We keep getting asked by small steel fabricators for a computer-controlled plate cutter they can actually afford. They cut gussets, base plates and heavy profiles, and now they send them out. I want one machine with an oxy-fuel torch for plate up to 80 mm, a plasma torch for thinner work (the customer has a 200 A source, which stands apart), and a drill head. An 8 mm drill needs about 900 N of push. Every tool must reach all of a 4 m by 1.5 m plate. Top speed is 12 m/min, and cut parts should be within 1 mm.

It has to fit round the slat tables they already own: 5 m long, slats 400 mm above the floor, 250 mm of room underneath. Give them a slag tray on castors that goes under the slats, and a second one that stands higher beside the table for offcuts. Power is a 230 V, 16 A single-phase socket, and we may draw 2 kW without the plasma source. Mains and gas hang from the roof at one end of the machine: propane at 1 bar, oxygen at 4 bar for preheat and 7 bar for cutting. Floors are rough, and the air is full of sparks and dust. Someone at either end must be able to stop it. Some buyers will want more travel later, so leave a way to add it. Keep the lot under 2,000 kg so that it goes on one lorry.

We'd build about 60 a year and sell at around €30,000 without the plasma source, so parts and labour should stay near €18,000. We're a plate and sheet metal shop. We can't mill anything as long as this machine will be wide, and there's no money for moulds or casting patterns.

# The design

## What the plate and the table ask for

Three tools side by side, 210 mm apart, spread over 420 mm. For each to cover 4,000 mm, the cross axis needs 4,420 mm between its limits. Along the other axis the tools differ by 50 mm, so 1,550 mm is needed.

The load cases are:

- starting and stopping the moving mass, estimated at 1,290 kg, at 200 mm/s
- one side blocked while the other drives on
- an overrun into the buffers
- 900 N of drilling thrust

## Moving the tools, not the plate

| Choice | Option | At the brief's limits | Verdict |
|---|---|---|---|
| Layout | Plate moves under a fixed bridge | 4 × 1.5 × 0.08 m × 7,850 = 3,770 kg to accelerate | Loses |
| | 5 m arm from one rail | 128 kg carriage at the tip: 1,256 × 5,000³ / (3 × 206,000 × 1.1×10⁸) = 2.3 mm sag | Loses |
| | Gantry on two rails | Same beam section, carriage at mid-span: 1,256 × 5,785³ / (48 × 206,000 × 1.1×10⁸) = 0.22 mm | Chosen |
| Long drive | One side | Dragging the far half with 1,000 N loads the side rollers at every start: 1,000 × 6,000 / 1,614 = 3.7 kN | Loses |
| | A servo on each side | Rollers only guide | Chosen |
| Guide seats | Guides straight on the welded beam | The box is straight only to about 2 mm | Misses 1 mm |
| | Welded pads, ground afterwards | Needs no long milling machine, but a way to grind 5,900 mm, in the shop or outside, must be settled before release | Chosen |

Rail centres are 6,000 mm. The trucks reach 190 mm inward from each rail, which leaves 5,620 mm for the table.

## A track for rough floors

Each bought rail lies on plates on a 100 mm square tube. The tube rests on packing strips; M12 studs with nuts above and below each lug can lift it by 22 mm, and shims then fill the gap. Buyers must be asked whether their floors stay within that. Clamps hold the rail foot, and screws through them push it straight. The 3,801 mm rail is exactly 605 rack teeth long. Its ends are drilled for a joint and a bridging rack, so more track can follow at full pitch.

Each truck runs on two 160 mm wheels, each on two 6205 bearings. The average wheel load is 1,290 × 9.81 / 4 = 3.2 kN. Only the main truck has side rollers; the far one floats, so the rails may lie 2 mm too close, where its pinion stops following, or 3 mm too far apart, where its ends touch the rail. With one side blocked, a roller takes 1,700 × 6,000 / 1,614 = 6.3 kN against its 15 kN static rating.

## One drive unit, used three times

A 400 W servo, a 30:1 gearbox and a 20-tooth module 2 pinion drive each side and the carriage.

- **Speed:** 200 mm/s is 95.5 rpm at the pinion and 2,865 rpm at the motor.
- **Force:** 1.27 N m × 30 / 0.020 m = 1,905 N, or about 1,700 N after gearbox losses. Two give 3,400 N peak for the long axis.
- **Backlash:** the unit slides on miniature guides, and a spring presses the pinion home with 720 N. The teeth push back with 1,700 × tan 20° = 619 N.

The carriage needs less force, but a single unit saves a second set of parts and spares, which serves the price.

Sensors trip 30 mm before the track buffers. At the rated 2,000 N the gantry stops from full speed in 0.2² × 1,290 / (2 × 2,000) = 13 mm.

## Beam and carriage

The beam is a box with a 10 mm face and folded 4 mm sheet behind it, over seven ribs. Thin sheet saves weight for the lorry. Two guide pads and a rack pad are shimmed true, stitch-welded and ground in one set-up. Bought size 25 profile guides go on them. The rack sits behind the top lip, away from the sparks.

## Lifts that hold without brakes

Each lift has a 24 V gear motor and a Tr14×3 screw. At 35% efficiency the screw locks itself, so a power cut drops nothing. A ball screw would need a brake.

- **Torch lifts:** 2π × 0.35 × 0.65 / 0.003 = 476 N. The 12 kg tool load is 118 N. Arc voltage or the desk switch sets the height, so there is no encoder to pay for.
- **Drill lift:** a slower motor with an encoder gives 2π × 0.35 × 1.37 / 0.003 = 1,004 N against 900 N.
- **Drill bars:** the spindle stands 121 mm ahead of its bars. They are 40 mm thick; the torches' 20 mm bars would be 16 times softer.

## Materials and processes at 60 a year

| Pieces | Material | Process | What it asks of the shape |
|---|---|---|---|
| Trucks, beam, track supports | S235 | Laser, saw, fold, weld | Flat plates and straight folds; faces finished after welding |
| Guide and rack pads | S235 | Sawn, welded, ground | Grinding stock, open access |
| Racks, pinions | C45 | Cut, induction hardened | Ends in mid-gap |
| Wheels; axles | 42CrMo4; C45 | Turned, ground | Plain diameters |
| Carriage plate, lifter backs and blocks | 6061-T6 | Laser or milled | Bores of a block in one set-up |
| Console and cabinet casings, truck covers | DC01 | Laser or turret, fold | Constant sheet, clinch nuts |
| Gas manifold | Brass | Milled, drilled | Straight galleries |
| Slag pans, their stand and ramps | S235, 3 mm | Laser, fold, weld | Folded rims |

Nothing needs a mould or a pattern. Rails, guides, servos, gearboxes, torches, drill head, valves, chains and most electrics are bought.

## Keeping gas, power and signals apart

All supplies drop from the roof to the beam's left end, so the long axis needs no drag chain. The earth lead from beam to track hangs with them. Cables run inside the beam. Gas hoses and the torch lead run in clamps on its outside, where a leak can't fill the box. Two opposed drag chains serve the carriage: one for cables, one for hoses and torch lead. Each gas passes a flashback arrestor, a regulator and a shut-off valve.

Stop buttons on the console, a cabinet and the beam's far end lie in series. They shut the valves, cut the lifts and the drill, and open the plasma source's interlock at once. If the travel drives were cut at once too, the gantry would coast, by 0.2² / (2 × 0.01 × 9.81) = 0.2 m at 1% rolling resistance. So they brake it first, in 0.2 × 1,290 / 2,000 = 0.13 s, and a delayed contact takes their power after 0.5 s.

## Building and servicing it

1. Level the track, tie the two sides, clamp the rails, and fit racks and stops.
2. Lower the finished trucks on the rails and prop them, since two wheels in line let them tip. Then dowel and screw the beam to them.
3. Fit guides, carriage, drive, lifters and tools.
4. Fit chains, cabinets and console, then draw in cables through four hand holes under the beam.

Truck covers hang on keyholes. A nut on the spring rod draws a pinion out of mesh.

## Check against the brief

- **Plate 4 × 1.5 m, every tool:** met; 4,430 × 1,980 mm is common to all three between the limit sensors.
- **Table 5 m long:** met; the trucks leave 5,620 mm. An earth lead hung straight from beam to track would reach about 950 mm in from the main rail, and the table can start no further in than 6,000 − 190 − 5,000 = 810 mm. So the lead hangs with the roof supplies, which the model doesn't show, and comes down behind the track's rear end to a stud on the tube. That it stays clear of trucks and console is to be tested over the full travel.
- **80 mm plate on 400 mm slats:** room met; the raised torch clears it by about 37 mm. Cutting performance is to be tested.
- **200 A plasma:** torch and connections match; cutting to be tested.
- **Drill, 900 N:** to be tested. The lift is rated at 1,000 N, but its screw's small 6200 bearing should take only about 0.25 × 2,360 = 590 N along its axis. The thrust less the ram's weight comes near that, and the lift's full force exceeds it, so an angular contact pair with seats to suit must replace it. The bit is an 8 × 117 mm twist drill, as a spotting drill would only mark centres. It reaches about 16 mm below the slat tops, with the collet nose then 64 mm above them, so thicker plate needs a longer drill.
- **12 m/min:** met; it takes 2,865 rpm, and the servos are rated at 400 / 1.27 × 60 / (2π) = 3,008 rpm.
- **Parts within 1 mm:** to be tested. Drilling thrust bends the tip aside by an estimated 0.3 mm.
- **230 V, 2 kW:** to be tested. Rated outputs add up to 3 × 400 + 370 + 240 + 55 = 1,865 W before losses, so drilling and fast travel should not coincide. The logic module locks out one during the other, which leaves at most 3 × 400 + 240 + 55 = 1,495 W before losses.
- **Gas at 1, 4 and 7 bar:** separate circuits provided; leak test to be done.
- **Sparks and dust:** not met yet. Bellows guard the lifts, but cabinets and console have open louvres. These need filters, and the heat inside must be worked out with them.
- **Stop at either end:** met; there is a button at both ends, and the drives then brake the gantry from full speed in 13 mm.
- **More travel later:** prepared in the track, though the joint's fishplates aren't in the model yet; the earth lead must then be longer, and come down behind the new rear end.
- **Under 2,000 kg:** not shown yet. An estimated 1,810 kg, with track and trays, leaves 190 kg; the parts list must be added up and the first machine weighed.
- **Trays:** heights met, 195 mm and 495 mm. To leave the track, the low tray has to cross a 40 mm floor tie, and a full one is too heavy to lift over. So the rear tie has a ramp welded to each side, 1,000 mm wide and 200 mm long, and the tray rolls out there. The tie lies on the floor even where the track is raised by its 22 mm: hung from one bolt at each end, it sags 5 × 0.0328 × 5,830⁴ / (384 × 206,000 × 95,000) = 25 mm by its own weight. With only its leading castors on the tie the tray tilts, and its rim, 768 mm ahead of the rear wheels' contact, rises by 40 × 768 / 680 = 45 mm. Then 195 + 45 = 240 mm leaves 10 mm under the slats, to be checked on a rough floor.
- **€18,000:** not costed; bought parts and hours must be priced first. The shared drive unit, bought guides, ground pads and simple torch lifts serve it.

A weak spot stays open: the cross guides have wipers but no bellows, so they need cleaning, and covers have to be added. Another: the travel axes have no brakes, so the track must be level. A stop brakes them through their drives, but a power cut still lets the gantry coast, so its path must be kept clear, and the design needs servos with brakes.

design.py (build123d, millimetres) builds the pieces and their assembly, and ends with product, the parts list, where each made piece names the folder of its shop programs. Its other words: bodies: what moves as one, the first standing still; joins: how the copies of a body hold; joints: a tree, each at 0 in the pose drawn; stops: copies that meet at the end of a range; couples: gears, screws, belts and cables; springs: their two ends; cables: drawn only; order: each copy with the way it comes from, and how far; show: about six seconds of the product at work; stands: false if it is held, hung or bolted down; mounted: what a wall, door or bench holds; slings: cloth or cord fast to two bodies; yearly: how many are made in a year; spec: the ratings, loads, sizes and flows of such a product; drives: what moves each axis; tools: tool points with their payload. Part 1 of 5:

FILE: design.py
"""Floor-rail gantry plate cutter with a flame torch, a plasma torch and a drilling head."""
import math

from build123d import *


# ---------------------------------------------------------------- standard sizes
PITCH = {3: 0.5, 4: 0.7, 5: 0.8, 6: 1, 8: 1.25, 10: 1.5, 12: 1.75}
CORE = {3: 2.5, 4: 3.3, 5: 4.2, 6: 5, 8: 6.8, 10: 8.5, 12: 10.2}
CLEAR = {3: 3.4, 4: 4.5, 5: 5.5, 6: 6.6, 8: 9, 10: 11, 12: 13.5}
COUNTERBORE = {3: 6, 4: 8, 5: 10, 6: 11, 8: 15, 10: 18, 12: 20}
CAP_HEAD = {3: 5.5, 4: 7, 5: 8.5, 6: 10, 8: 13, 10: 16, 12: 18}
BUTTON_HEAD = {3: 5.7, 4: 7.6, 5: 9.5, 6: 10.5, 8: 14}
SUNK_HEAD = {5: 11.2, 6: 13.44}
SOCKET = {3: 2.5, 4: 3, 5: 4, 6: 5, 8: 6, 10: 8, 12: 10}
FLATS = {3: 5.5, 4: 7, 5: 8, 6: 10, 8: 13, 10: 16, 12: 18}
BOLT_HEAD = {8: 5.3, 10: 6.4, 12: 7.5}
NUT_H = {3: 2.4, 4: 3.2, 5: 4.7, 6: 5.2, 8: 6.8, 10: 8.4, 12: 10.8}
BEARINGS = {"6200": (10, 30, 9), "6205": (25, 52, 15)}
GAS, GAS_PITCH, GAS_CORE = 13.16, 1.337, 11.8  # G1/4 to ISO 228
EDGE_BREAK = 0.3  # on the open cut edges of pieces too large to tumble, by hand before coating

# ---------------------------------------------------------------- racks and pinions, 20 degree involute
MODULE, TEETH, BACKLASH = 2, 20, 0.05  # a spring holds the teeth in tight mesh
TOOTH, PITCH_R = math.pi * MODULE, MODULE * TEETH / 2
RACK, RACK_L, RACK_Z, RACK_SCREWS = 20, 160 * TOOTH, 200, (-474, -158, 158, 474)
SHORT_RACK_L, JOINT_SCREWS = 125 * TOOTH, (126, 364)  # screws from its middle
SHORT_RACK_SCREWS = [(SHORT_RACK_L - RACK_L) / 2 + s * x for s in (-1, 1) for x in JOINT_SCREWS]
LONG_RACKS = [k * RACK_L for k in (-1, 0, 1)]
MESH = RACK - MODULE + PITCH_R  # back of the rack to the pinion's axis

# ---------------------------------------------------------------- track: x inward from the rail, y from its middle
SPAN, TRACK_Y = 6000, 840
TRACK_L = len(LONG_RACKS) * RACK_L + SHORT_RACK_L  # whole teeth: a short rack bridges the joint to the next length of rail
RAIL_Z, RAIL_TOP, RAIL_HEAD, RAIL_WEB, RAIL_FOOT, RAIL_TOE = 115, 235, 44, 12, 114, 12
TUBE, TUBE_WALL, TUBE_R, TUBE_Z, TUBE_L = 100, 5, 8, 55, 3740
STATIONS, LEVEL_YS = [680 * (k - 2.5) for k in range(6)], (-1700, 0, 1700)
CLAMP_BOLTS, ADJUSTER = [(68, -17), (68, 17)], (0, 122.5)
CLAMP_X, CLAMP_HEEL, CLAMP_W, CLAMP_TOP = (45, 95), 83, 60, 144
LEVEL_X, LUG_Z, FOOT_W, FOOT_T, STUD_L = 120, (30, 40), 90, 10, 75  # the studs give 22 of lift from the floor's highest point
TIE, TIE_WALL, TIE_R, TIE_YS = 40, 3, 5, (-480, 1330)
TIE_GAP, TIE_BOLT, CLEAT_T = 10, (85, 25), 10
FISH_Z, JACK_SCREWS = 160, [(-38, -1835), (-38, 1835)]
FISH_HOLES = [(s * (TRACK_L / 2 - y), FISH_Z) for s in (-1, 1) for y in (25, 95)]  # for the stop blocks, or the joint to the next length of rail
STOP_Y, STOP_W, STOP_MITRE = (1765, 1900), 60, 60  # behind the rail's web
STOP_X, STOP_BUFFER = 45, (40, 30, 8)  # 500 N/mm: an overrun at full speed and thrust takes 11 of its 30, at 5.6 kN
CAM_YS, CAM_Z, CAM_SCREWS, CAM_W = (-1255, 1255), 201.5, (-20, 20), 30  # they trip 30 before the buffers, and the gantry halts in 15
TRACK_BOND, BOND_BARREL = (1820, TUBE_Z), (18, 0, 30)  # the earth point of gantry, table and plasma source

# ---------------------------------------------------------------- trucks: x inward from the rail, y from their middle
TRUCK_Y, TRUCK_L, END_T = 340, 1700, 8
TRUCK_X, TRUCK_Z, ROOM_X = (25, 190), (225, 600), (35, 184)
WALL_Y, TRUCK_MID = TRUCK_L / 2 - END_T, sum(TRUCK_X) / 2
PEDESTAL_Y, PEDESTAL_Z, FLOOR_Z = 390, (821.5, 841), (232, 238)
SKIRT = [(-165, TRUCK_Z[0]), (-165, 488), (TRUCK_X[0], 577), (TRUCK_X[0], TRUCK_Z[1])]
SHEET, COVER_T = 1.5, 2
LIP_SCREWS, SKIRT_SCREWS = [(y, 591) for y in (-810, -270, 270, 810)], [(-825, 250), (825, 250)]
SCRAPER_SCREWS, SCRAPER_T = [(-18, 272), (18, 272)], 4
WHEEL_D, WHEEL_Z, JOURNAL_Z, AXLE_END, (JOURNAL_D, SEAT_D, BEARING_W) = 160, (17, 53), 23, 52.8, BEARINGS["6205"]
WHEELS = [(y, RAIL_TOP + WHEEL_D / 2) for y in (-660, 660)]
SPIGOT, FLANGE_D, FLANGE_T, AXLE_PCD, CAP_PCD = 35, 80, 14, 58, 68
ROLLER_Y, ROLLER_D, ROLLER_W, ROLLER_PLATE_Z, ROLLER_STUD, COLLAR_D, ECCENTRIC = 807, 40, 20, (238, 258), 18, 22, 1  # cam followers KR40 and KRE40
ROLLER_X, ROLLER_Z = (RAIL_HEAD + ROLLER_D) / 2, ROLLER_PLATE_Z[0] - ROLLER_W - 1
JACK_W, JACK_Z, STRIKER_T = 60, 170, 20
STRIKER_Y = WHEELS[1][0] + JACK_W / 2
CAM_SCREW_HEAD, STRIKER_GAP = 6, 6  # the gap to the cam screws' heads takes the far truck's float and the weldment's scatter
LIMIT_X, LIMIT_YS, SENSOR, SENSOR_SCREWS = 45, (-190, 190), 18, (-10, 10)
MOTOR_PORT, PARTITION_PORT_Z, FOOT_PORT_Y, FOOT_PORT_D, TRUCK_HAND_Y = (120, 500), 480, 250, 60, -230  # cable ways
PARTITION_PORT, FOOT_PORTS = (90, 140, 25), [(x, TRUCK_Y + FOOT_PORT_Y) for x in (TRUCK_MID, SPAN - TRUCK_MID)]
FOOT_SCREWS, FOOT_DOWEL = [(55, 365), (160, 365)], (TRUCK_MID, 365)

# ---------------------------------------------------------------- travel drive: z along the pinion from the rack's middle, the rack toward +x
RATIO, FLANGE_PCD, PILOT, OUTPUT_D, MOTOR_SHAFT = 30, 70, 50, 16, 14
SLIDE_Z, BASE_Z, MOTOR_Z, SLIDE_X, BACK_OFF, FOLLOW = (30, 42), (58, 68), 132, 35, 4.5, 2  # the pinion can follow the rack by 2
PINION_Z, HUB_D, HUB_TOP, KEY_W, KEYWAY, KEY_Z = 12, 32, 22, 5, 10.3, 7
NOSE_Z, END_WASHER = HUB_TOP + 2, (22, 3.5)  # the peak tooth force puts 44 N m on the gearbox's nose, and 100 MPa in its shaft
WASHER_SEAT = END_WASHER[1] - PINION_Z
MINI_YS, MINI_SCREWS, MINI_GRID = (-55, 55), (-40, 0, 40), (20, 25)
BRACKET_Y, SERVO_SOCKETS = 85, (80, 114)
BASE_SCREWS = [(x, y) for x in (-65, 45) for y in (-BRACKET_Y, BRACKET_Y)]
SPRING_LUG_X, SPRING_Z = (-86, -76), sum(SLIDE_Z) / 2
LUG_SCREWS = [(sum(SPRING_LUG_X) / 2, y) for y in (-16, 16)]
SPRING_D, SPRING_WIRE, SPRING_FREE, SPRING_SEAT = 26, 4.5, 41, SLIDE_X + 6  # 120 N/mm, 720 N as fitted
SPRING_L = -SPRING_LUG_X[1] - SPRING_SEAT
GUARD_X, GUARD_W, GUARD_Z = (-36, 30), 78, (-16, SLIDE_Z[0])

# ---------------------------------------------------------------- beam: its face at y = 0
BEAM_X, BEAM_Z, BEAM_DEPTH, FACE_T = (35, SPAN - 35), (865, 1190), 650, 10
SHELL_T, SHELL_R, ROOF_Z, STEP_Y, STEP_Z = 4, 5, 1160, 200, 1065
RIB_XS = [SPAN / 2 + 740 * k for k in range(-3, 4)]
SEAM_XS = (BEAM_X[0], RIB_XS[2], RIB_XS[4], BEAM_X[1])
WINDOW = (496, 984)
INLET_X, INLET_T, INLETS = 60, 6, [(WINDOW[0] + k * 22, WINDOW[1]) for k in (-1, 1)]  # mains, and the plasma source's signals
GUIDE_ZS, GUIDE_L, GUIDE_W, PAD_W, PAD_T = (935, 1120), 5900, 23, 35, 10
RACK_PAD_T, PAD_STOCK = 7, 0.5
GUIDE_SCREWS = [60 * (k - 48.5) for k in range(98)]
CROSS_RACK_Z, CROSS_RANGE = BEAM_Z[1] - RACK / 2, (-2700, 2180)
BEAM_BOND = (590, 984)  # beside the mains inlet: the lead to the track hangs with the hall's supplies
ROOF_BOND = (3062, 390)
RIB_PORT, RIB_PORT_AT = (380, 124, 20), (420, 968)
HAND_HOLES, HAND_HOLE, HAND_GRID = [(x, WINDOW[0]) for x in (330, 1200, 3170, 5670)], (200, 110, 20), (220, 130)  # in the beam's underside
FAR_STOP, BEAM_EARTH = (5910, 965), (410, 900)
TRUNK_Y, TRUNK_SCREWS = 375, (120, 900, 1680)
TRUNK_SLOT = (12, 4.8)  # length, and the ISO 273 coarse width for M4

# ---------------------------------------------------------------- gas lines and torch lead, in the open air on the beam's back
GAS_ZS, LEAD_Z, HOSE_D, LEAD_D = (1036, 992, 948), 900, 14, 24  # fuel, preheat oxygen, cutting oxygen
REGULATOR_X, REGULATOR, REGULATOR_SCREWS, PLASMA_INLET_X, VALVE_PORT = 320, (100, 40), [(0, -14), (0, 14)], 130, (520, 970)
SUPPLY_CLAMP_X, HOSE_CLAMP_XS = 75, [600 + 790 * k for k in range(4)]  # the first takes the pull of the hall's hanging hoses
HOSE_CLAMP, LEAD_CLAMP = (HOSE_D, 42, 33, 26), (LEAD_D, 50, 36, 33)  # DIN 3015: bore, length, height, screw pitch
OXYGEN_NUT, FUEL_NUT, FUEL_NIPPLE = 17, 19, 16.66  # EN 560: G1/4 right-hand for oxygen, G3/8 left-hand for fuel
VALVE_L, COIL_PLUG, TAIL_L, ARRESTOR_L = 110, (0, 18, 84), 45, 70

# ---------------------------------------------------------------- carriage
CARRIAGE_X, CARRIAGE_W, CARRIAGE_Y, CARRIAGE_Z = 3270, 570, (-65, -46), (860, 1360)
BLOCKS, BLOCK_GRID = [(CARRIAGE_X + x, z) for z in GUIDE_ZS for x in (-220, 220)], (45, 57)  # size 25 flange blocks
DRIVE_X, DRIVE_Y = 3090, FACE_T + RACK_PAD_T + MESH
CROSS_RACKS = [DRIVE_X - 79 * TOOTH + k * RACK_L for k in range(-2, 4)]
ARM_T, ARM_XS, ARM_SCREW_ZS, TOE_Y = 20, (DRIVE_X - BRACKET_Y, DRIVE_X + BRACKET_Y), (1215, 1300), 115
BUFFER_D, BUFFER_L, BUFFER_STUD = STOP_BUFFER  # as on the track: an overrun at full speed and thrust takes 9 of its 30, at 4.4 kN
BUFFER_Y, BUFFER_Z, BUFFER_BLOCK_L, TRIP = TOE_Y - 2, 1185, 80, 15  # the long block spreads the blow over the roof
BUFFER_XS = (ARM_XS[0] - ARM_T / 2 + CROSS_RANGE[0] - BUFFER_L, ARM_XS[1] + ARM_T / 2 + CROSS_RANGE[1] + BUFFER_L)
CROSS_LIMITS, SENSOR_GAP = [(x + s * (BUFFER_L + TRIP), TOE_Y + 28) for x, s in zip(BUFFER_XS, (1, -1))], 2.5  # they trip 15 before the buffers
DECK_Z, GUSSET_XS, GUSSET_SCREW_ZS, DECK_SCREW_YS = (1337, 1347), (3220, 3440), (1265, 1315), (20, 200)
CHAIN_X, CHAIN_Y, CHAIN_W, CHAIN_H, CHAIN_R, CHAIN_BEND, CHAIN_RUNS, TROUGH_T = 3150, 280, 100, 50, 110, 1705, (1480, 1605), 2
CHAIN_RISE, ARCH = 280, 9  # the upper run leaves the bend at this angle
ARCH_R = (CHAIN_RISE - 2 * CHAIN_R) / (1 - math.cos(math.radians(ARCH))) + CHAIN_R
TROUGH_X, TROUGH_L = 80, 1350
CHAIN_Z = STEP_Z + TROUGH_T + CHAIN_H / 2 + CHAIN_RISE / 2
CHAIN_SCREWS = [[(CHAIN_X + s * (CHAIN_BEND - run - 25), CHAIN_Y + y) for s in (-1, 1) for y in (-42, 42)] for run in CHAIN_RUNS]
LOOP_W, LOOP_H, LOOP_R, LOOP_Z, LOOP_END_Z, LOOP_EAR = 70, 36, 125, 1675, 1010, 44
LOOP_Y = CARRIAGE_Y[1] + LOOP_H / 2 - LOOP_R
MANIFOLD_AT, MANIFOLD_L, MANIFOLD, VALVE_XS, MANIFOLD_SCREWS = (3110, 125), 200, 40, (-69, -23, 23, 69), [(-46, 13), (46, -13)]
SEAL_T = 1.5
BOX_AT, BOX, BOX_SCREWS, DECK_EARTH = (3370, 70), (116, 80, 100), [(-68, 0), (68, 0)], (3415, 160)
DECK_BOND = (3020, 195)

# ---------------------------------------------------------------- lifters: the lead screw on the z axis
LIFTER_XS, LIFT_RANGE, LEAD = [CARRIAGE_X + 210 * k for k in (-1, 0, 1)], (-180, 20), 3
BACK_Y, LIFTER_Z, LIFTER_W, LIFTER_FRONT, HOUSING_T = (60, 75), (840, 1360), 124, -67, 3
LIFTER_Y = CARRIAGE_Y[0] - BACK_Y[1]
LIFTER_SCREWS = [(x, z) for x in (-54, 54) for z in (895, 1235)]
BUSH_ZS, BUSH_H, BUSH_L, BUSH_D, HEAD_T, BLOCK_SCREW_XS, BLOCK_DOWEL_XS = (840, 1065), 40, 32, 26, 25, (-25, 25), (-42, 42)
BLOCK_ZS = (BUSH_ZS[0] + BUSH_H / 2, BUSH_ZS[1] + BUSH_H / 2, LIFTER_Z[1] - HEAD_T / 2)
BLOCK_W = LIFTER_W - 0.8  # the folded housing slips over the blocks, and its screws spring the cheeks onto them
DOWEL_D, DOWEL_L = 6, 24
DIAMOND_D, DIAMOND_L, DIAMOND_LAND, DIAMOND_ANGLE = DOWEL_D - 0.02, 10, 1, 30  # each block's second pin takes up 0.06 either way in the holes' distance
DIAMOND_SHANK = DOWEL_D + 0.02  # p6, pressed into the back plate's H7 hole
HOUSING_SCREW_YS = (-52, 42)
HOUSING_SCREWS = [(y, z) for y in HOUSING_SCREW_YS for z in BLOCK_ZS[::2]]
BARS, BAR_D, BAR_Z, YOKE_T, NUT_SCREWS = [(-32, 0), (32, 0)], 20, (735, 1295), 20, [(0, -18), (0, 18)]
LIFT_LIMIT_ZS, WIRE_PORT = (1124, 1324), (44, 28)
STOOL, STOOL_H, STOOL_BORE, COUPLING_Z, COUPLING_L, COUPLING_SCREW_ZS = 60, 58, 25, 1375, 30, (7, 23)
SCREW_BEARING_Z = (LIFTER_Z[1] - 6, LIFTER_Z[1] + 3)  # it stands proud of the head and centres the motor stool
LIFT_MOTOR_Z, LIFT_MOTOR_L, LIFT_FLANGE_T = LIFTER_Z[1] + STOOL_H, 142, 10
HOOD, HOOD_WALL, HOOD_R, HOOD_TOP, HOOD_CAP_T, HOOD_RODS, HOOD_PORT_Z = (110, 90), 3, 4, 1600, 15, [(-43, 0), (43, 0)], 1420
SHOE_Z, ARM_Z, TOOL_SCREWS = 715, 675, [(0, -25), (0, 25)]
FLAME_Y, PLASMA_Y, DRILL_Y, TIP_Z, BARREL_D, PLASMA_D = -169, -209, -159, 508, 32, 48
DRILL_BARS, DRILL_BAR_D, DRILL_BUSH_D, DRILL_SEAT_Z, DRILL_ARM_Z = [(-26, -38), (26, -38)], 40, 46, SHOE_Z - 4, SHOE_Z - 24  # for 900 N of drilling thrust
FLAME_ARM, FLAME_ARM_T, SLIT, KNOB = 50, 40, 2, (FLAME_Y - 28, ARM_Z - 20)
IGNITER_X, IGNITER_Z = -60, (590, 605)
STAY_Y, STAY_T, STAY_SCREWS, LOOP_SCREWS = LOOP_Y - LOOP_R + LOOP_H / 2 - LIFTER_Y, 6, [(-11, -85), (11, -85)], [(-14, 990), (14, 990)]

# ---------------------------------------------------------------- console: its outline in y and z
CONSOLE_X, SHELF_Z, SHELF_T = (-235, 230), (813, 833), 3
CONSOLE = [(-140, 1470), (-310, 1470), (-425, 957), (-600, 890), (-600, SHELF_Z[1]), (-140, SHELF_Z[1])]
CONSOLE_MID, CONSOLE_W, CONSOLE_BACK, CONSOLE_FRONT = sum(CONSOLE_X) / 2, CONSOLE_X[1] - CONSOLE_X[0], CONSOLE[0][0], CONSOLE[3][0]
POST_AT, POST, POST_WALL, POST_R, POST_Z, POST_GRID, HEAD_GRID = (100, -440), 70, 4, 6, (608, 820), 100, 180
CONSOLE_SCREWS = [(CONSOLE_MID + x, y) for x in (-205, 205) for y in (-562, -175)]
LIP, LOUVRE, LOUVRE_PITCH = 25, (70, 14, 6), 23
CONSOLE_LOUVRES, SIDE_HOLES = [(-222, 980 + k * LOUVRE_PITCH) for k in range(17)], [(-338, 1270), (-370, 1130)]
CONSOLE_DOOR_SCREWS = [(CONSOLE_MID + x, z) for x in (-180, 180) for z in (SHELF_Z[1] + 15, CONSOLE[0][1] - 15)]
FRAME_T, SCREEN_V, STRIP_V, STRIP_T, SCREEN_GRID, STRIP_GRID = 3, 307, 139, 2, (412, 200), (418, 60)
CONTACT_DEPTH = 60
# controls: the thread, and the places across and up their panel
STRIP_CONTROLS = {"Stop button": (22, [(-178, 144)]), "Key switch": (22, [(-130, 144)]), "Power lamp": (16, [(-78, 156)]), "Selector": (16, [(-38, 156)]),
                  "Function button": (12, [(28 * k, 156) for k in range(4)]), "Reset button": (16, [(-78, 121)]), "Start button": (16, [(-38, 121)]),
                  "Trim knob": (12, [(u, 121) for u in (0, 28, 56, 84, 119)]), "Joystick": (22, [(172, 140)])}
DESK_CONTROLS = {"Toggle switch": (12, [(-120 + 40 * k, 80) for k in range(5)]), "Lift switch": (12, [(90, 75), (140, 75)]), "Pilot lamp": (12, [(90, 120), (140, 120)])}

# ---------------------------------------------------------------- cabinets on the beam's back: x from their middle
CABINET_XS, CABINET_W, CABINET_Y, CABINET_Z = (455, 1335), 860, (400, 630), (1075, 1645)
CABINET_MID = sum(CABINET_Y) / 2
CABINET_LOUVRES = [(0, 1175 + k * LOUVRE_PITCH) for k in range(18)]
CABINET_SCREWS, CABINET_PORT_Y, PORT_D = [(x, CABINET_MID + y) for x in (-390, 390) for y in (-70, 70)], 560, 80
CABINET_DOOR_SCREWS, DOOR_SWITCH = [(x, z) for x in (-380, 0, 380) for z in (CABINET_Z[0] + 15, CABINET_Z[1] - 15)], (-370, 1360)
HINGE_D, HINGE_ZS, DOOR_CLEAT_XS = 10, (1170, 1550), (-220, 60, 340)
HINGE_AT = (CABINET_W / 2 + HINGE_D / 2, CABINET_Y[1] + SHEET + HINGE_D / 2)
PANEL_Z, PANEL_GRID, SPACER_H, PANEL_T = 1360, (760, 460), 14, 4
PANEL_Y = CABINET_Y[0] + SHEET + SPACER_H + PANEL_T
SERVO_DRIVES, DRIVE_SCREW_VS, DRIVE_PLUGS = [(u, 120) for u in (160, 240, 320)], (-85, 85), (-55, -10, 40)
DIN_RAILS, DIN_SCREWS = [(-130, -120), (-130, 120)], (-190, 0, 190)  # EN 60715 top-hat rail
EARTH_STUD, DOOR_EARTH, SHELL_EARTH = (130, -200), (360, 1160), (300, 470)
BOARD, BOARD_T, BOARD_GRID, BOARDS, STANDOFF = (160, 90), 1.6, (150, 80), [(-150, 120), (100, 120)], 12
BOARD_SUPPLY, BOARD_SIGNALS, RELAY_OUTPUTS, LIFT_OUTPUTS = (-55, 35), (20, 35), [(22 * k - 55, -35) for k in range(6)], [(40 * k, -35) for k in (-1, 0, 1)]
PLUG_PITCH = 5.08  # pluggable terminals on the boards

# ---------------------------------------------------------------- slag trays on castors
TRAY, TRAY_T, TRAY_RIM, CASTOR_H, CASTOR_GRID = (850, 770), 3, 25, 90, (750, 680)
TRAY_ATS, TRAY_DEPTH, STAND_H, STAND_LAP = [(2725, 705), (3150, -1180)], 105, 320, 20
PAN_GAP, LEDGE, LEDGE_PITCH = 1, (80, 25, 6), 500  # the pan has room all round in its stand, and sits on four ledges
STAND_ROOM = [side + 2 * PAN_GAP for side in TRAY]
RAMP = (1000, 200)  # width and run, on both sides of the rear floor tie

UP, DOWN, LEFT, RIGHT, FRONT, BACK = (0, 0, 1), (0, 0, -1), (-1, 0, 0), (1, 0, 0), (0, -1, 0), (0, 1, 0)
CUT, ORIGIN = Mode.SUBTRACT, [(0, 0)]
ON_TOP, HANGING = (Align.CENTER, Align.CENTER, Align.MIN), (Align.CENTER, Align.CENTER, Align.MAX)


# ================================================================ patterns and features
def grid(a, b, at=(0, 0)):
    return [(at[0] + i * a / 2, at[1] + j * b / 2) for i in (-1, 1) for j in (-1, 1)]


def ring(pcd, count, start=45, at=(0, 0)):
    turns = [math.radians(start + 360 * k / count) for k in range(count)]
    return [(at[0] + pcd / 2 * math.cos(a), at[1] + pcd / 2 * math.sin(a)) for a in turns]


def both_sides(half):
    """A symmetric outline from its right half."""
    return half + [(-u, v) for u, v in reversed(half)]


def spots(way, level, points):
    """Places on the face that looks toward way at that level; points give the other two coordinates."""
    k = [abs(v) for v in way].index(1)
    return [Plane((*p[:k], level, *p[k:]), x_dir=BACK if k == 0 else RIGHT, z_dir=way).location for p in points]


def block(xs, ys, zs, mode=Mode.ADD):
    with Locations((min(xs), min(ys), min(zs))):
        Box(abs(xs[1] - xs[0]), abs(ys[1] - ys[0]), abs(zs[1] - zs[0]), align=Align.MIN, mode=mode)


def about(size, middle=0):
    return middle - size / 2, middle + size / 2


def boss(places, d, height):
    with Locations(*places):
        Cylinder(d / 2, height, align=ON_TOP)


def rod(d, z0, z1, at=(0, 0)):
    boss(spots(UP, z0, [at]), d, z1 - z0)


def holes(places, d, depth):
    with Locations(*places):
        Cylinder(d / 2, depth, align=HANGING, mode=CUT)


def blind(places, d, depth):
    """Holes that end in the point of a 118 degree drill."""
    holes(places, d, depth)
    with Locations(*[p * Pos(0, 0, -depth) for p in places]):
        Cone(0, d / 2, 0.3 * d, align=HANGING, mode=CUT)


def tapped(places, m, depth):
    """Blind threads, drilled three pitches deeper."""
    blind(places, CORE[m], depth + 3 * PITCH[m])
    holes(places, m, depth)


def counterbored(places, m, depth, recess):
    holes(places, CLEAR[m], depth)
    holes(places, COUNTERBORE[m], recess)


def countersunk(places, m, depth):
    holes(places, CLEAR[m], depth)
    with Locations(*places):
        Cone(0, SUNK_HEAD[m] / 2, SUNK_HEAD[m] / 2, align=HANGING, mode=CUT)


def keyholes(places, t):
    """The sheet hangs on its slackened M5 screws, and comes off over their heads."""
    holes(places, 6, t)
    holes([p * Pos(11, 0) for p in places], 10, t)
    with Locations(*places):
        Box(11, 6, t, align=(Align.MIN, Align.CENTER, Align.MAX), mode=CUT)


def outline(points, radii=None):
    """A polygon; radii rounds the corners of those numbers."""
    area = sum(a[0] * b[1] - a[1] * b[0] for a, b in zip(points, points[1:] + points[:1]))
    with BuildSketch() as s:
        Polygon(*(points if area > 0 else points[::-1]), align=None)
        for k, r in (radii or {}).items():
            fillet(s.vertices().sort_by_distance((*points[k], 0))[0], r)
    return s.sketch


def rounded(us, vs, r):
    with BuildSketch() as s:
        with Locations((sum(us) / 2, sum(vs) / 2)):
            RectangleRounded(us[1] - us[0], vs[1] - vs[0], r)
    return s.sketch


def hexagon(flats):
    with BuildSketch() as s:
        RegularPolygon(flats / 2, 6, major_radius=False)
    return s.sketch


def box_section(w, h, wall, r):
    with BuildSketch() as s:
        RectangleRounded(w, h, r)
        RectangleRounded(w - 2 * wall, h - 2 * wall, r - wall, mode=CUT)
    return s.sketch


def folded(points, t, r):
    """Section of a folded sheet: the metal lies left of the line through the points, with inside radius r."""
    ways = [(Vector(b) - Vector(a)).normalized() for a, b in zip(points, points[1:])]
    other, radii = [], {}
    for k, p in enumerate(points):
        a, b = ways[max(k - 1, 0)], ways[min(k, len(ways) - 1)]
        mitre = (a + b) * (t / (1 + a.dot(b)))
        other.append((p[0] - mitre.Y, p[1] + mitre.X))
        if 0 < k < len(ways):
            radii[k], radii[2 * len(points) - 1 - k] = (r + t, r) if a.cross(b).Z > 0 else (r, r + t)
    return outline(points + other[::-1], radii)


def break_edges(sheet, t, size):
    """Chamfers both sides of the cut rim of a sheet t thick; a size of 0 leaves it as cut."""
    if size:
        rim = [face for face in sheet.faces() if any(math.isclose(e.length, t, abs_tol=0.001) for e in face.edges())]
        chamfer([e for face in rim for e in face.edges() if not math.isclose(e.length, t, abs_tol=0.001)], size)


def break_ends(stock, axis, size):
    """Chamfers the sawn ends of a bar or tube; a size of 0 leaves them as cut."""
    if size:
        ends = stock.edges().group_by(axis)
        chamfer(ends[0] + ends[-1], size)


def along_x(sketch, xs, mode=Mode.ADD):
    """Extrudes a sketch drawn in y and z."""
    extrude(Plane.YZ.offset(xs[0]) * sketch, xs[1] - xs[0], dir=RIGHT, mode=mode)


def along_y(sketch, ys, mode=Mode.ADD):
    """Extrudes a sketch drawn in x and z."""
    extrude(Plane.XZ.offset(-ys[0]) * sketch, ys[1] - ys[0], dir=BACK, mode=mode)


def along_z(sketch, zs, mode=Mode.ADD):
    extrude(Plane.XY.offset(zs[0]) * sketch, zs[1] - zs[0], dir=UP, mode=mode)


def turned(profile, mode=Mode.ADD):
    """Revolves a profile of (diameter, z) about the z axis."""
    revolve(Plane.XZ * outline([(0, profile[0][1]), *[(d / 2, z) for d, z in profile], (0, profile[-1][1])]), Axis.Z, mode=mode)


def chamfered(d, z0, z1, c=0.5):
    """Profile of a round with both edges broken; a negative c gives the lead-ins of a bore."""
    return [(d - 2 * c, z0), (d, z0 + abs(c)), (d, z1 - abs(c)), (d - 2 * c, z1)]


def seats(points, d, top, depth):
    """Bored seats with a lead-in."""
    holes(spots(UP, top, points), d, depth)
    with Locations(*spots(UP, top, points)):
        Cone(d / 2 - 0.5, d / 2 + 0.5, 1, align=HANGING, mode=CUT)


def louvres(places, t, edge):
    """Hoods raised from a sheet, open toward their -y; edge is the break on their sheared edges."""
    l, w, h = LOUVRE
    with BuildPart() as hood:
        along_y(outline(both_sides([(l / 2, 0), (l / 2 - h, h)])), about(w))
        along_x(outline([(-w / 2, 0), (w / 2, 0), (-w / 2, h)]), about(l), Mode.INTERSECT)
    with Locations(*places):
        add(hood.part)
    with Locations(*[p * Pos(0, 0, -t) for p in places]):
        add(hood.part, mode=CUT)
    if edge:
        lip = [[(l / 2 + z - 2 * edge, 2 * edge), (l / 2 - h, h + z)] for z in (0, -t)]
        slit = [[(l / 2 - 2 * t, z)] for z in (0, -t)]
        with BuildPart(mode=Mode.PRIVATE) as burrs:
            for half in lip + slit:
                path = Wire.make_polygon([(x, -w / 2, z) for x, z in both_sides(half)], close=False)
                sweep(Plane(path @ 0, x_dir=BACK, z_dir=path % 0) * outline(ring(2 * edge, 4, 0)), path, transition=Transition.RIGHT)
        with Locations(*places):
            add(burrs.part, mode=CUT)


def slope(low, high):
    """The plane of a console face between two corners of its outline, with y running up it."""
    return Plane((CONSOLE_MID, *low), x_dir=RIGHT, z_dir=(0, low[1] - high[1], high[0] - low[0])).location


def sleeve(d, bore, height):
    with BuildPart() as p:
        rod(d, 0, height)
        holes(spots(UP, height, ORIGIN), bore, height)
    return p.part


# ================================================================ standard parts
def make_standard(name):
    """A screw, nut, pin or gland by its designation."""
    kind, size = name.split()
    m, length = [*map(float, size.lstrip("M").split("x")), 0][:2]
    with BuildPart() as p:
        if kind == "ISO4762":
            turned([(m, -length), (m, 0), (CAP_HEAD[m], 0), (CAP_HEAD[m], m)])
            along_z(hexagon(SOCKET[m]), (0.45 * m, m), CUT)
        elif kind == "ISO7380":
            turned([(m, -length), (m, 0), (BUTTON_HEAD[m], 0), (BUTTON_HEAD[m], 0.1 * m), (1.45 * m, 0.38 * m), (0.8 * m, 0.55 * m)])
            along_z(hexagon(0.6 * m), (0.15 * m, m), CUT)
        elif kind == "ISO10642":
            turned([(m, -length), (m, (m - SUNK_HEAD[m]) / 2), (SUNK_HEAD[m], 0)])
            along_z(hexagon(SOCKET[m] - 1), (-0.44 * m, 0), CUT)
        elif kind == "ISO4017":
            rod(m, -length, 0)
            along_z(hexagon(FLATS[m]), (0, BOLT_HEAD[m]))
        elif kind == "ISO4026":
            turned([(0.78 * m, -length), (m, 0.11 * m - length), (m, 0)])
            along_z(hexagon(m / 2), (-0.4 * length, 0), CUT)
        elif kind == "ROD":
            rod(m, -length, 0)
        elif kind == "ISO2338":
            turned(chamfered(m, 0, length, 1))
        elif kind == "GLAND":
            turned([(m, -8), (m, 0), (15, 0), (15, 5.5), (21, 5.5), (21, 19), (15, 25)])
            along_z(hexagon(19), (0, 3.5))
            holes(spots(UP, 25, ORIGIN), 9, 33)
        else:
            if kind == "CLINCH":
                turned([(6.4, -0.9), (6.4, 0), (8.7, 0), (8.7, 2)])
            elif kind == "STANDOFF":
                rod(4.2, 0, length)
            else:
                along_z(hexagon(FLATS[m]), (0, m / 2 if kind == "ISO4035" else NUT_H[m]))
            if kind == "ISO7040":
                rod(1.45 * m, NUT_H[m], NUT_H[m] + 0.3 * m)
            holes(spots(DOWN, -1, ORIGIN), m, 30)
    return p.part


def make_inner_ring(number):
    bore, outside, width = BEARINGS[number]
    return sleeve(bore + 0.32 * (outside - bore), bore, width)


def make_outer_ring(number):
    bore, outside, width = BEARINGS[number]
    with BuildPart() as p:
        add(sleeve(outside, bore + 0.32 * (outside - bore) + 0.1, width))
        holes(spots(UP, width, ORIGIN) + spots(DOWN, 0, ORIGIN), outside - 0.32 * (outside - bore), 0.3)  # the seals lie below the faces
    return p.part


def make_grommet(hole, t):
    with BuildPart() as p:
        lip = min(hole + 4, 1.15 * hole)
        turned([(hole, -t - 2), (lip, -t - 1), (lip, -t), (hole, -t), (hole, 0), (hole + 6, 0), (hole + 4, 2)])
        holes(spots(UP, 2, ORIGIN), hole - 4, t + 4)
    return p.part


def port(size, at=(0, 0), more=0):
    """A cable way or hand hole, by its width, height and corner radius."""
    return rounded(about(size[0] + 2 * more, at[0]), about(size[1] + 2 * more, at[1]), size[2] + more)


def make_edging(size, t):
    with BuildPart() as p:
        for more, zs in ((2, (-t - 2, -t)), (0, (-t, 0)), (3, (0, 2))):
            along_z(port(size, more=more), zs)
        along_z(port(size, more=-2), (-t - 2, 2), CUT)
    return p.part


def make_limit_switch():
    """It senses through its top face."""
    with BuildPart() as p:
        along_z(rounded(about(36), about(SENSOR), 2), (0, SENSOR))
        holes(spots(UP, SENSOR, [(x, 0) for x in SENSOR_SCREWS]), CLEAR[3], SENSOR)
        holes(spots(UP, SENSOR, [(x, 0) for x in SENSOR_SCREWS]), COUNTERBORE[3], 4)
    return p.part


# ================================================================ track
RAIL_RACK_SCREWS = [(y + s, RACK_Z) for y in LONG_RACKS for s in RACK_SCREWS]
RAIL_CAM_SCREWS = [(y + s, CAM_Z) for y in CAM_YS for s in CAM_SCREWS]
RAIL_JOINT_SCREWS = [(s * (TRACK_L / 2 - y), RACK_Z) for s in (-1, 1) for y in JOINT_SCREWS]
RAIL_TAPS = [(spots(UP, RAIL_Z + 15, JACK_SCREWS), 10, 15), (spots(RIGHT, RAIL_HEAD / 2, RAIL_CAM_SCREWS), 6, 13)]


def make_track_tube(edge=EDGE_BREAK):
    with BuildPart() as p:
        along_y(box_section(TUBE, TUBE, TUBE_WALL, TUBE_R), about(TUBE_L))
        break_ends(p, Axis.Y, edge)
        holes(spots(RIGHT, TUBE / 2, [(TRACK_BOND[0], 0)]), 8, TUBE_WALL)
    return p.part


def make_floor_tie():
    """The bolts' heads pass through the front wall and bear on the back one."""
    bolts = [(x, TIE_BOLT[1] - TIE / 2) for x in about(SPAN - 2 * TIE_BOLT[0])]
    with BuildPart() as p:
        along_x(box_section(TIE, TIE, TIE_WALL, TIE_R), about(SPAN - TUBE - 2 * TIE_GAP))
        holes(spots(FRONT, -TIE / 2, bolts), COUNTERBORE[10], TIE_WALL)
        holes(spots(BACK, TIE / 2, bolts), CLEAR[10], TIE_WALL)
    return p.part


def make_tie_cleat():
    with BuildPart() as p:
        block((TUBE / 2, TIE_BOLT[0] + 20), about(CLEAT_T), (TIE_BOLT[1] - 12, TIE_BOLT[1] + 20))
        holes(spots(BACK, CLEAT_T / 2, [TIE_BOLT]), 10, CLEAT_T)
    return p.part


def make_backing_plate():
    with BuildPart() as p:
        along_z(rounded(about(190), about(70), 3), (RAIL_Z - 10, RAIL_Z))
        holes(spots(UP, RAIL_Z, both_sides(CLAMP_BOLTS)), 10, 10)
    return p.part


def make_rail_clamp():
    """A bridge from its heel to the rail's toe: the bolts pull between them, and over half of their preload bears on the rail."""
    with BuildPart() as p:
        block(CLAMP_X, about(CLAMP_W), (RAIL_Z, CLAMP_TOP))
        block((CLAMP_X[0], CLAMP_HEEL), about(CLAMP_W), (RAIL_Z, RAIL_Z + RAIL_TOE), CUT)
        holes(spots(UP, CLAMP_TOP, CLAMP_BOLTS), CLEAR[10], CLAMP_TOP - RAIL_Z)
        holes(spots(RIGHT, CLAMP_X[1], [ADJUSTER]), 8, CLAMP_X[1] - CLAMP_HEEL)
    return p.part


def make_levelling_lug():
    with BuildPart() as p:
        along_z(outline([(TUBE / 2, -22), (LEVEL_X + 22, -22), (LEVEL_X + 22, 22), (TUBE / 2, 22)], {1: 5, 2: 5}), LUG_Z)
        holes(spots(UP, LUG_Z[1], [(LEVEL_X, 0)]), CLEAR[12], 10)
    return p.part


def make_foot_plate():
    with BuildPart() as p:
        along_z(rounded(about(FOOT_W, LEVEL_X), about(130), 4), (0, FOOT_T))
        holes(spots(UP, FOOT_T, [(LEVEL_X, -44), (LEVEL_X, 44)]), CLEAR[12], FOOT_T)  # for M12 floor anchors
        holes(spots(UP, FOOT_T, [(LEVEL_X, 0)]), 12, FOOT_T)
    return p.part


def make_packing_strip():
    """Ties two foot plates and bears the tube, which the upper nuts draw down on it; a low floor takes shims on top."""
    with BuildPart() as p:
        block(about(2 * LEVEL_X - FOOT_W), about(100), (0, TUBE_Z - TUBE / 2))
    return p.part


def make_rail():
    toe, head = RAIL_Z + RAIL_TOE, RAIL_HEAD / 2
    with BuildPart() as p:
        half = [(RAIL_FOOT / 2, RAIL_Z), (RAIL_FOOT / 2, toe), (42, toe), (12, toe + 7), (RAIL_WEB / 2, toe + 14), (RAIL_WEB / 2, 178), (head, 188), (head, RAIL_TOP - 1), (head - 1, RAIL_TOP)]
        along_y(outline(both_sides(half)), about(TRACK_L))
        counterbored(spots(RIGHT, head, RAIL_RACK_SCREWS + RAIL_JOINT_SCREWS), 6, RAIL_HEAD, 6)
        holes(spots(RIGHT, head, FISH_HOLES), 14, RAIL_HEAD)
        for tap in RAIL_TAPS:
            holes(*tap)
    return p.part


def rack(length, screws):
    """Its back lies on y = 0; both ends stop in the middle of a gap, so that lengths butt at full pitch."""
    flank, root = math.tan(math.radians(20)), RACK - 2.25 * MODULE
    tooth = both_sides([(TOOTH / 4 + 1.25 * MODULE * flank, root), (TOOTH / 4 - MODULE * flank, RACK)])
    end = length - RACK_L / 2
    teeth = [(end - (k + 0.5) * TOOTH + x, y) for k in range(round(length / TOOTH)) for x, y in tooth]
    with BuildPart() as p:
        along_z(outline([(-RACK_L / 2, 0), (end, 0), (end, root), *teeth, (-RACK_L / 2, root)]), about(RACK))
        tapped(spots(FRONT, 0, [(x, 0) for x in screws]), 6, 9)
    return p.part


def make_rack():
    return rack(RACK_L, RACK_SCREWS)


def make_short_rack():
    return rack(SHORT_RACK_L, SHORT_RACK_SCREWS)


def make_stop_block():
    (face, tip), web, (outer, inner) = STOP_Y, RAIL_WEB / 2, [y for y, z in FISH_HOLES if y > 0]
    with BuildPart() as p:
        along_z(outline([(web, face), (web + STOP_W, face), (web + STOP_W, tip - STOP_W * math.tan(math.radians(STOP_MITRE))), (web, tip)]), about(35))
        holes(spots(LEFT, web, [(outer, 0)]), 12, STOP_W)
        tapped(spots(LEFT, web, [(inner, 0)]), 12, 22)
        tapped(spots(FRONT, face, [(STOP_X, 0)]), STOP_BUFFER[2], 13)
    return p.part


def make_bond_lug():
    x, y, top = BOND_BARREL
    with BuildPart() as p:
        along_z(rounded((-8, x + 6), about(16), 5), (0, 3))
        rod(10, 3, top, (x, y))
        holes(spots(UP, 3, ORIGIN), 8.4, 3)
    return p.part


def make_limit_cam():
    with BuildPart() as p:
        block((0, CAM_W), about(100), about(20))
        holes(spots(RIGHT, CAM_W, [(y, 0) for y in CAM_SCREWS]), CLEAR[6], CAM_W)
    return p.part


# ================================================================ trucks
TRUCK_STEP = [(WALL_Y, TRUCK_Z[1]), (PEDESTAL_Y, TRUCK_Z[1]), (PEDESTAL_Y, PEDESTAL_Z[0])]
NOTCH_Y, PINION_X = 2 * ROLLER_Y - WALL_Y, -RAIL_HEAD / 2 - MESH
AXLE = [(SPIGOT - 2, -16), (SPIGOT - 0.04, -15), (SPIGOT - 0.04, 0), (FLANGE_D - 1, 0), (FLANGE_D, 0.5), (FLANGE_D, FLANGE_T - 0.5), (FLANGE_D - 1, FLANGE_T),
        (32, FLANGE_T), (32, JOURNAL_Z), (JOURNAL_D, JOURNAL_Z), (JOURNAL_D, AXLE_END - 1), (JOURNAL_D - 2, AXLE_END)]  # journal for two 6205 bearings
WHEEL = chamfered(WHEEL_D, *WHEEL_Z, 1.5)
WHEEL_BORE = [(44, WHEEL_Z[0]), (44, JOURNAL_Z), (SEAT_D, JOURNAL_Z), (SEAT_D, WHEEL_Z[1] - 0.8), (SEAT_D + 1.6, WHEEL_Z[1])]


def make_wheel_wall(edge=EDGE_BREAK):
    notch = ROLLER_PLATE_Z[1] + 35  # room for a spanner on the inner roller's nut
    with BuildPart() as p:
        along_x(outline(both_sides([(NOTCH_Y, TRUCK_Z[0]), (NOTCH_Y, notch), (WALL_Y, notch), *TRUCK_STEP])), (TRUCK_X[0], ROOM_X[0]))
        break_edges(p, ROOM_X[0] - TRUCK_X[0], edge)
        holes(spots(LEFT, TRUCK_X[0], WHEELS), FLANGE_D + 4, 10)
        holes(spots(LEFT, TRUCK_X[0], [MOTOR_PORT]), 40, 10)
        holes(spots(LEFT, TRUCK_X[0], LIP_SCREWS), 5, 10)
        along_x(port(PARTITION_PORT, (TRUCK_HAND_Y, PARTITION_PORT_Z), 10), (TRUCK_X[0], ROOM_X[0]), CUT)  # hand hole under the cover
    return p.part


def make_truck_wall(edge=EDGE_BREAK):
    low, jack = TRUCK_Z[0], about(JACK_W, WHEELS[1][0])
    with BuildPart() as p:
        along_x(outline(both_sides([(jack[0], low), (jack[0], JACK_Z), (jack[1], JACK_Z), (jack[1], low), (WALL_Y, low), *TRUCK_STEP])), (ROOM_X[1], TRUCK_X[1]))
        break_edges(p, TRUCK_X[1] - ROOM_X[1], edge)
    return p.part


def make_truck_floor():
    with BuildPart() as p:
        block(ROOM_X, about(2 * NOTCH_Y - 20), FLOOR_Z)
        holes(spots(DOWN, FLOOR_Z[0], [(LIMIT_X, y + s) for y in LIMIT_YS for s in SENSOR_SCREWS]), 3, 6)
        holes(spots(DOWN, FLOOR_Z[0], [(TRUCK_MID, 0)]), 30, 6)
    return p.part


def make_truck_partition():
    with BuildPart() as p:
        block(ROOM_X, about(6), (FLOOR_Z[1], PEDESTAL_Z[0]))
        along_y(port(PARTITION_PORT, (TRUCK_MID, PARTITION_PORT_Z)), about(6), CUT)
    return p.part


def make_truck_deck():
    with BuildPart() as p:
        block(ROOM_X, about(WALL_Y - PEDESTAL_Y), (TRUCK_Z[1] - 10, TRUCK_Z[1]))
    return p.part


def make_post_deck():
    at = (POST_AT[0], POST_AT[1] - TRUCK_Y)
    with BuildPart() as p:
        block(ROOM_X, (-WALL_Y, -PEDESTAL_Y), (TRUCK_Z[1] - 10, TRUCK_Z[1]))
        holes(spots(UP, TRUCK_Z[1], grid(POST_GRID, POST_GRID, at)), 8, 10)
        holes(spots(UP, TRUCK_Z[1], [at]), 50, 10)
    return p.part


def make_pedestal_top(edge=EDGE_BREAK):
    with BuildPart() as p:
        block(TRUCK_X, about(2 * PEDESTAL_Y), PEDESTAL_Z)
        break_edges(p, PEDESTAL_Z[1] - PEDESTAL_Z[0], edge)
        for points, d in ((FOOT_SCREWS, 12), ([FOOT_DOWEL], 10), ([(TRUCK_MID, FOOT_PORT_Y)], FOOT_PORT_D + 10)):
            holes(spots(UP, PEDESTAL_Z[1], [(x, s * y) for x, y in points for s in (-1, 1)]), d, 20)
    return p.part


def make_truck_end(edge=EDGE_BREAK):
    notch = RAIL_HEAD / 2 + 3
    with BuildPart() as p:
        along_y(outline([*SKIRT, (TRUCK_X[1], TRUCK_Z[1]), (TRUCK_X[1], TRUCK_Z[0]), *both_sides([(notch, TRUCK_Z[0]), (notch, RAIL_TOP + 3)])], {1: 5}), about(END_T))
        break_edges(p, END_T, edge)
        holes(spots(BACK, END_T / 2, SCRAPER_SCREWS), 6, END_T)
    return p.part


def make_wheel_seat():
    with BuildPart() as p:
        along_z(rounded(about(130), about(130), 10), (-20, 0))
        seats(ORIGIN, SPIGOT, 0, 20)
        holes(spots(UP, 0, ring(AXLE_PCD, 4)), 8, 20)
    return p.part


def make_roller_plate():
    with BuildPart() as p:
        block(about(140), about(WALL_Y - NOTCH_Y), ROLLER_PLATE_Z)
        holes(spots(DOWN, ROLLER_PLATE_Z[0], [(-ROLLER_X, ECCENTRIC)]), COLLAR_D, 20)
        holes(spots(DOWN, ROLLER_PLATE_Z[0], [(ROLLER_X, 0)]), ROLLER_STUD, 20)
    return p.part


def make_striker():
    """Reaches round the limit cams and their screws, and over the rail clamps, to the buffer beside the rail's web."""
    throat = RAIL_HEAD / 2 + CAM_W + CAM_SCREW_HEAD + STRIKER_GAP
    nose = [(throat, 218), (throat, 186), (26, 186), (26, 147), (52, 147), (60, 155), (140, 155)]
    with BuildPart() as p:
        along_y(outline([*nose, (ROOM_X[1], JACK_Z), (ROOM_X[1], FLOOR_Z[0]), (ROOM_X[0], FLOOR_Z[0]), (ROOM_X[0], 218)], {0: 4, 1: 4}), about(STRIKER_T))
    return p.part


def make_drive_bracket():
    with BuildPart() as p:
        block((-140, TRUCK_X[0]), (-ARM_T / 2, ARM_T), about(ARM_T))
        holes(spots(UP, ARM_T / 2, [(PINION_X + x, 0) for x, y in BASE_SCREWS if y > 0]), 8, ARM_T)
    return p.part


def make_cover_lug():
    with BuildPart() as p:
        block((0, 6), about(2 * (WALL_Y - SKIRT_SCREWS[1][0])), about(30))
        holes(spots(LEFT, 0, ORIGIN), 5, 6)
    return p.part


def make_truck_cover(edge=EDGE_BREAK):
    with BuildPart() as p:
        along_y(folded(SKIRT, COVER_T, 4), about(TRUCK_L))
        break_edges(p, COVER_T, edge)
        keyholes(spots(RIGHT, TRUCK_X[0], LIP_SCREWS), COVER_T)
        holes(spots(RIGHT, SKIRT[0][0], SKIRT_SCREWS), 6, COVER_T)
    return p.part


def make_rail_scraper():
    with BuildPart() as p:
        along_y(rounded(about(70), (RAIL_TOP + 0.5, 290), 2), about(SCRAPER_T))
        with BuildSketch(Plane.XZ):
            with Locations(*SCRAPER_SCREWS):
                SlotOverall(CLEAR[6] + 4, CLEAR[6], rotation=90)  # to set the gap over the rail
        extrude(amount=SCRAPER_T, both=True, mode=CUT)
    return p.part


def make_axle():
    with BuildPart() as p:
        turned(AXLE)
        tapped(spots(UP, AXLE_END, ORIGIN), 10, 20)
        counterbored(spots(UP, FLANGE_T, ring(AXLE_PCD, 4)), 8, FLANGE_T, 8)
    return p.part


def make_wheel():
    with BuildPart() as p:
        turned(WHEEL)
        turned(WHEEL_BORE, CUT)
        tapped(spots(UP, WHEEL_Z[1], ring(CAP_PCD, 3)), 5, 10)
    return p.part


def make_wheel_cap():
    with BuildPart() as p:
        rod(84, 0, 4)
        holes(spots(UP, 4, ORIGIN), WHEEL_BORE[0][0], 4)
        holes(spots(UP, 4, ring(CAP_PCD, 3)), CLEAR[5], 4)
    return p.part


def make_axle_washer():
    return sleeve(32, CLEAR[10], 4)


def make_roller_stud(eccentric):
    """A cam follower without its outer ring; the needles are left out."""
    shoulder = ROLLER_W + 1
    with BuildPart() as p:
        turned([(30, 0), (30, shoulder), (ROLLER_STUD, shoulder), (ROLLER_STUD, 57), (ROLLER_STUD - 2, 58)])
        if eccentric:
            rod(COLLAR_D, shoulder, shoulder + 16, (0, ECCENTRIC))
        along_z(hexagon(8), (0, 6), CUT)
    return p.part


def make_side_roller():
    with BuildPart() as p:
        turned(chamfered(ROLLER_D, 0, ROLLER_W, 1))
        holes(spots(UP, ROLLER_W, ORIGIN), 30.1, ROLLER_W)
    return p.part

def make_roller_nut():
    with BuildPart() as p:
        along_z(hexagon(27), (0, 9))
        holes(spots(UP, 9, ORIGIN), ROLLER_STUD, 9)
    return p.part


# ================================================================ travel drive
GEARBOX_TAPS = [(spots(DOWN, SLIDE_Z[1], ring(FLANGE_PCD, 4)), 5, 10), (spots(UP, MOTOR_Z, ring(FLANGE_PCD, 4)), 5, 12)]
SHAFT_END = WASHER_SEAT + 0.5  # the end screw draws the pinion against the shaft's shoulder
SHAFT_TAPS = [(spots(DOWN, SHAFT_END, ORIGIN), 5, 14)]
MINI_BLOCKS = [(x, y) for x in about(43) for y in MINI_YS]
MINI_BLOCK_SCREWS = [q for at in MINI_BLOCKS for q in grid(*MINI_GRID, at)]
MINI_TAPS = [(spots(DOWN, SLIDE_Z[1], grid(*MINI_GRID)), 3, 5)]
PINION = [(2 * (PITCH_R + MODULE), -PINION_Z), (2 * (PITCH_R + MODULE), PINION_Z), (HUB_D, PINION_Z), (HUB_D, HUB_TOP - 1), (HUB_D - 2, HUB_TOP)]
PINION_BORE = [(END_WASHER[0] + 1, -PINION_Z), (END_WASHER[0] + 1, WASHER_SEAT), (OUTPUT_D, WASHER_SEAT), (OUTPUT_D, HUB_TOP - 0.5), (OUTPUT_D + 1, HUB_TOP)]


def make_drive_base():
    with BuildPart() as p:
        along_z(rounded((-92, 60), about(2 * BRACKET_Y + 28), 5), BASE_Z)
        along_z(rounded((-30 - BACK_OFF, 34), about(68), 4), BASE_Z, CUT)
        holes(spots(UP, BASE_Z[1], BASE_SCREWS), CLEAR[8], 10)
        holes(spots(UP, BASE_Z[1], LUG_SCREWS), CLEAR[5], 10)
        holes(spots(UP, BASE_Z[1], [(x, y) for x in MINI_SCREWS for y in MINI_YS]), 3, 10)
    return p.part


def make_drive_plate():
    with BuildPart() as p:
        along_z(rounded(about(2 * SLIDE_X), about(146), 5), SLIDE_Z)
        seats(ORIGIN, PILOT, SLIDE_Z[1], 12)
        holes(spots(UP, SLIDE_Z[1], ring(FLANGE_PCD, 4)), CLEAR[5], 12)
        holes(spots(UP, SLIDE_Z[1], MINI_BLOCK_SCREWS), CLEAR[3], 12)
        holes(spots(LEFT, -SLIDE_X, [(0, SPRING_Z)]), 8, 13)
    return p.part


def make_spring_lug():
    with BuildPart() as p:
        along_x(outline(both_sides([(25, SPRING_Z - 15), (25, BASE_Z[0])]), {0: 8, 3: 8}), SPRING_LUG_X)
        holes(spots(LEFT, SPRING_LUG_X[0], [(0, SPRING_Z)]), CLEAR[8], 10)
        tapped(spots(UP, BASE_Z[0], LUG_SCREWS), 5, 12)
    return p.part


def make_pinion_guard():
    """A box round the pinion, whose sides reach over the rack."""
    (back, front), (right, left), (low, top), screws = GUARD_X, about(GUARD_W), GUARD_Z, ring(FLANGE_PCD, 4)[1:3]
    tips = PITCH_R - MODULE - 2
    with BuildPart() as p:
        along_z(folded([(front, left), (back, left), (back, right), (front, right)], SHEET, SHEET), (low + 4, top - 4))
        block((tips, front), (right, left), (low, RACK / 2 + 3), CUT)
        along_y(folded([(-HUB_D / 2 - 2, top), (back, top), (back, low), (tips, low)], SHEET, SHEET), (right + 4, left - 4))
        holes(spots(UP, top, ORIGIN), PILOT + 2, SHEET)
        holes(spots(UP, top, screws), CLEAR[5], SHEET)
        holes(spots(DOWN, low, screws), COUNTERBORE[5], SHEET)
    return p.part


def race(w, h, groove, play=0):
    """Section of a profile rail standing on v = 0, with a ball track along each side."""
    u = w / 2 + play
    return both_sides([(u, 0), (u, 0.4 * h), (u - groove, 0.5 * h), (u - groove, 0.65 * h - play), (u, 0.75 * h - play), (u, h + play)])


def make_slide_rail():
    with BuildPart() as p:
        along_x(outline([(y, BASE_Z[0] - v) for y, v in race(15, 10, 1.2)]), about(100))
        counterbored(spots(DOWN, BASE_Z[0] - 10, [(x, 0) for x in MINI_SCREWS]), 3, 10, 4.5)
    return p.part


def make_slide_block():
    with BuildPart() as p:
        block(about(42), about(32), (SLIDE_Z[1], BASE_Z[0] - 4))
        along_x(outline([(y, BASE_Z[0] - v) for y, v in race(15, 10, 1.2, 0.03)]), about(42), CUT)
        holes(*MINI_TAPS[0])
    return p.part


def make_mesh_spring():
    return sleeve(SPRING_D, SPRING_D - 2 * SPRING_WIRE, SPRING_L)


def make_gearbox_case():
    with BuildPart() as p:
        turned([(PILOT - 2, NOSE_Z), (PILOT - 0.04, NOSE_Z + 1), (PILOT - 0.04, SLIDE_Z[1]), (60, SLIDE_Z[1]), (60, MOTOR_Z - 30)])
        along_z(rounded(about(62), about(62), 5), (SLIDE_Z[1], SLIDE_Z[1] + 12))
        along_z(rounded(about(62), about(62), 5), (MOTOR_Z - 30, MOTOR_Z))
        turned([(22.1, NOSE_Z), (22.1, BASE_Z[0]), (40, BASE_Z[0]), (40, MOTOR_Z - 38), (28.1, MOTOR_Z - 38), (28.1, MOTOR_Z - 4), (PILOT, MOTOR_Z - 4), (PILOT, MOTOR_Z)], CUT)
        for tap in GEARBOX_TAPS:
            holes(*tap)
    return p.part


def key_outline():
    with BuildSketch() as s:
        with Locations((0, KEY_Z)):
            SlotOverall(22, KEY_W, rotation=90)
    return s.sketch


def make_gearbox_output():
    with BuildPart() as p:
        turned([(OUTPUT_D - 1, SHAFT_END), (OUTPUT_D, SHAFT_END + 0.5), (OUTPUT_D, HUB_TOP), (22, HUB_TOP), (22, BASE_Z[0] + 0.05), (39.9, BASE_Z[0] + 0.05), (39.9, MOTOR_Z - 44.05)])
        along_x(key_outline(), (5, OUTPUT_D), CUT)
        holes(*SHAFT_TAPS[0])
    return p.part


def make_pinion_washer():
    d, t = END_WASHER
    with BuildPart() as p:
        rod(d, -t, 0)
        countersunk(spots(UP, 0, ORIGIN), 5, t)
    return p.part


def make_gearbox_input():
    with BuildPart() as p:
        turned([(39.9, MOTOR_Z - 44), (39.9, MOTOR_Z - 38.05), (28, MOTOR_Z - 38.05), (28, MOTOR_Z - 6)])
        holes(spots(UP, MOTOR_Z - 6, ORIGIN), MOTOR_SHAFT, 25)
        block((0, 9.3), about(KEY_W), (MOTOR_Z - 31, MOTOR_Z), CUT)
    return p.part


def make_shaft_key():
    with BuildPart() as p:
        along_x(key_outline(), (5, 5 + KEY_W))
    return p.part


def make_servo_motor():
    """60 mm flange, 50 mm pilot and four holes on a 70 mm circle."""
    with BuildPart() as p:
        along_z(rounded(about(60), about(60), 4), (0, 100))
        for x, y in grid(50, 50):
            along_z(rounded(about(12, x), about(12, y), 2), (8, 100), CUT)
        rod(PILOT - 0.04, -3, 0)
        turned([(56, 100), (56, 126), (50, 130)])  # encoder cap
        for z in SERVO_SOCKETS:
            block(about(20), (24, 44), about(16, z))  # power and encoder sockets
        holes(spots(UP, 8, ring(FLANGE_PCD, 4)), CLEAR[5], 8)
        holes(spots(DOWN, -3, ORIGIN), MOTOR_SHAFT + 0.1, 100)
        holes(spots(UP, 75, ORIGIN), 29, 60)  # stator bore
    return p.part


def make_servo_rotor():
    with BuildPart() as p:
        turned(chamfered(MOTOR_SHAFT, -30, 96.9))
        rod(28, 15.05, 74.95)  # magnets
        block((0, 9), about(KEY_W), (-28, -8))
    return p.part
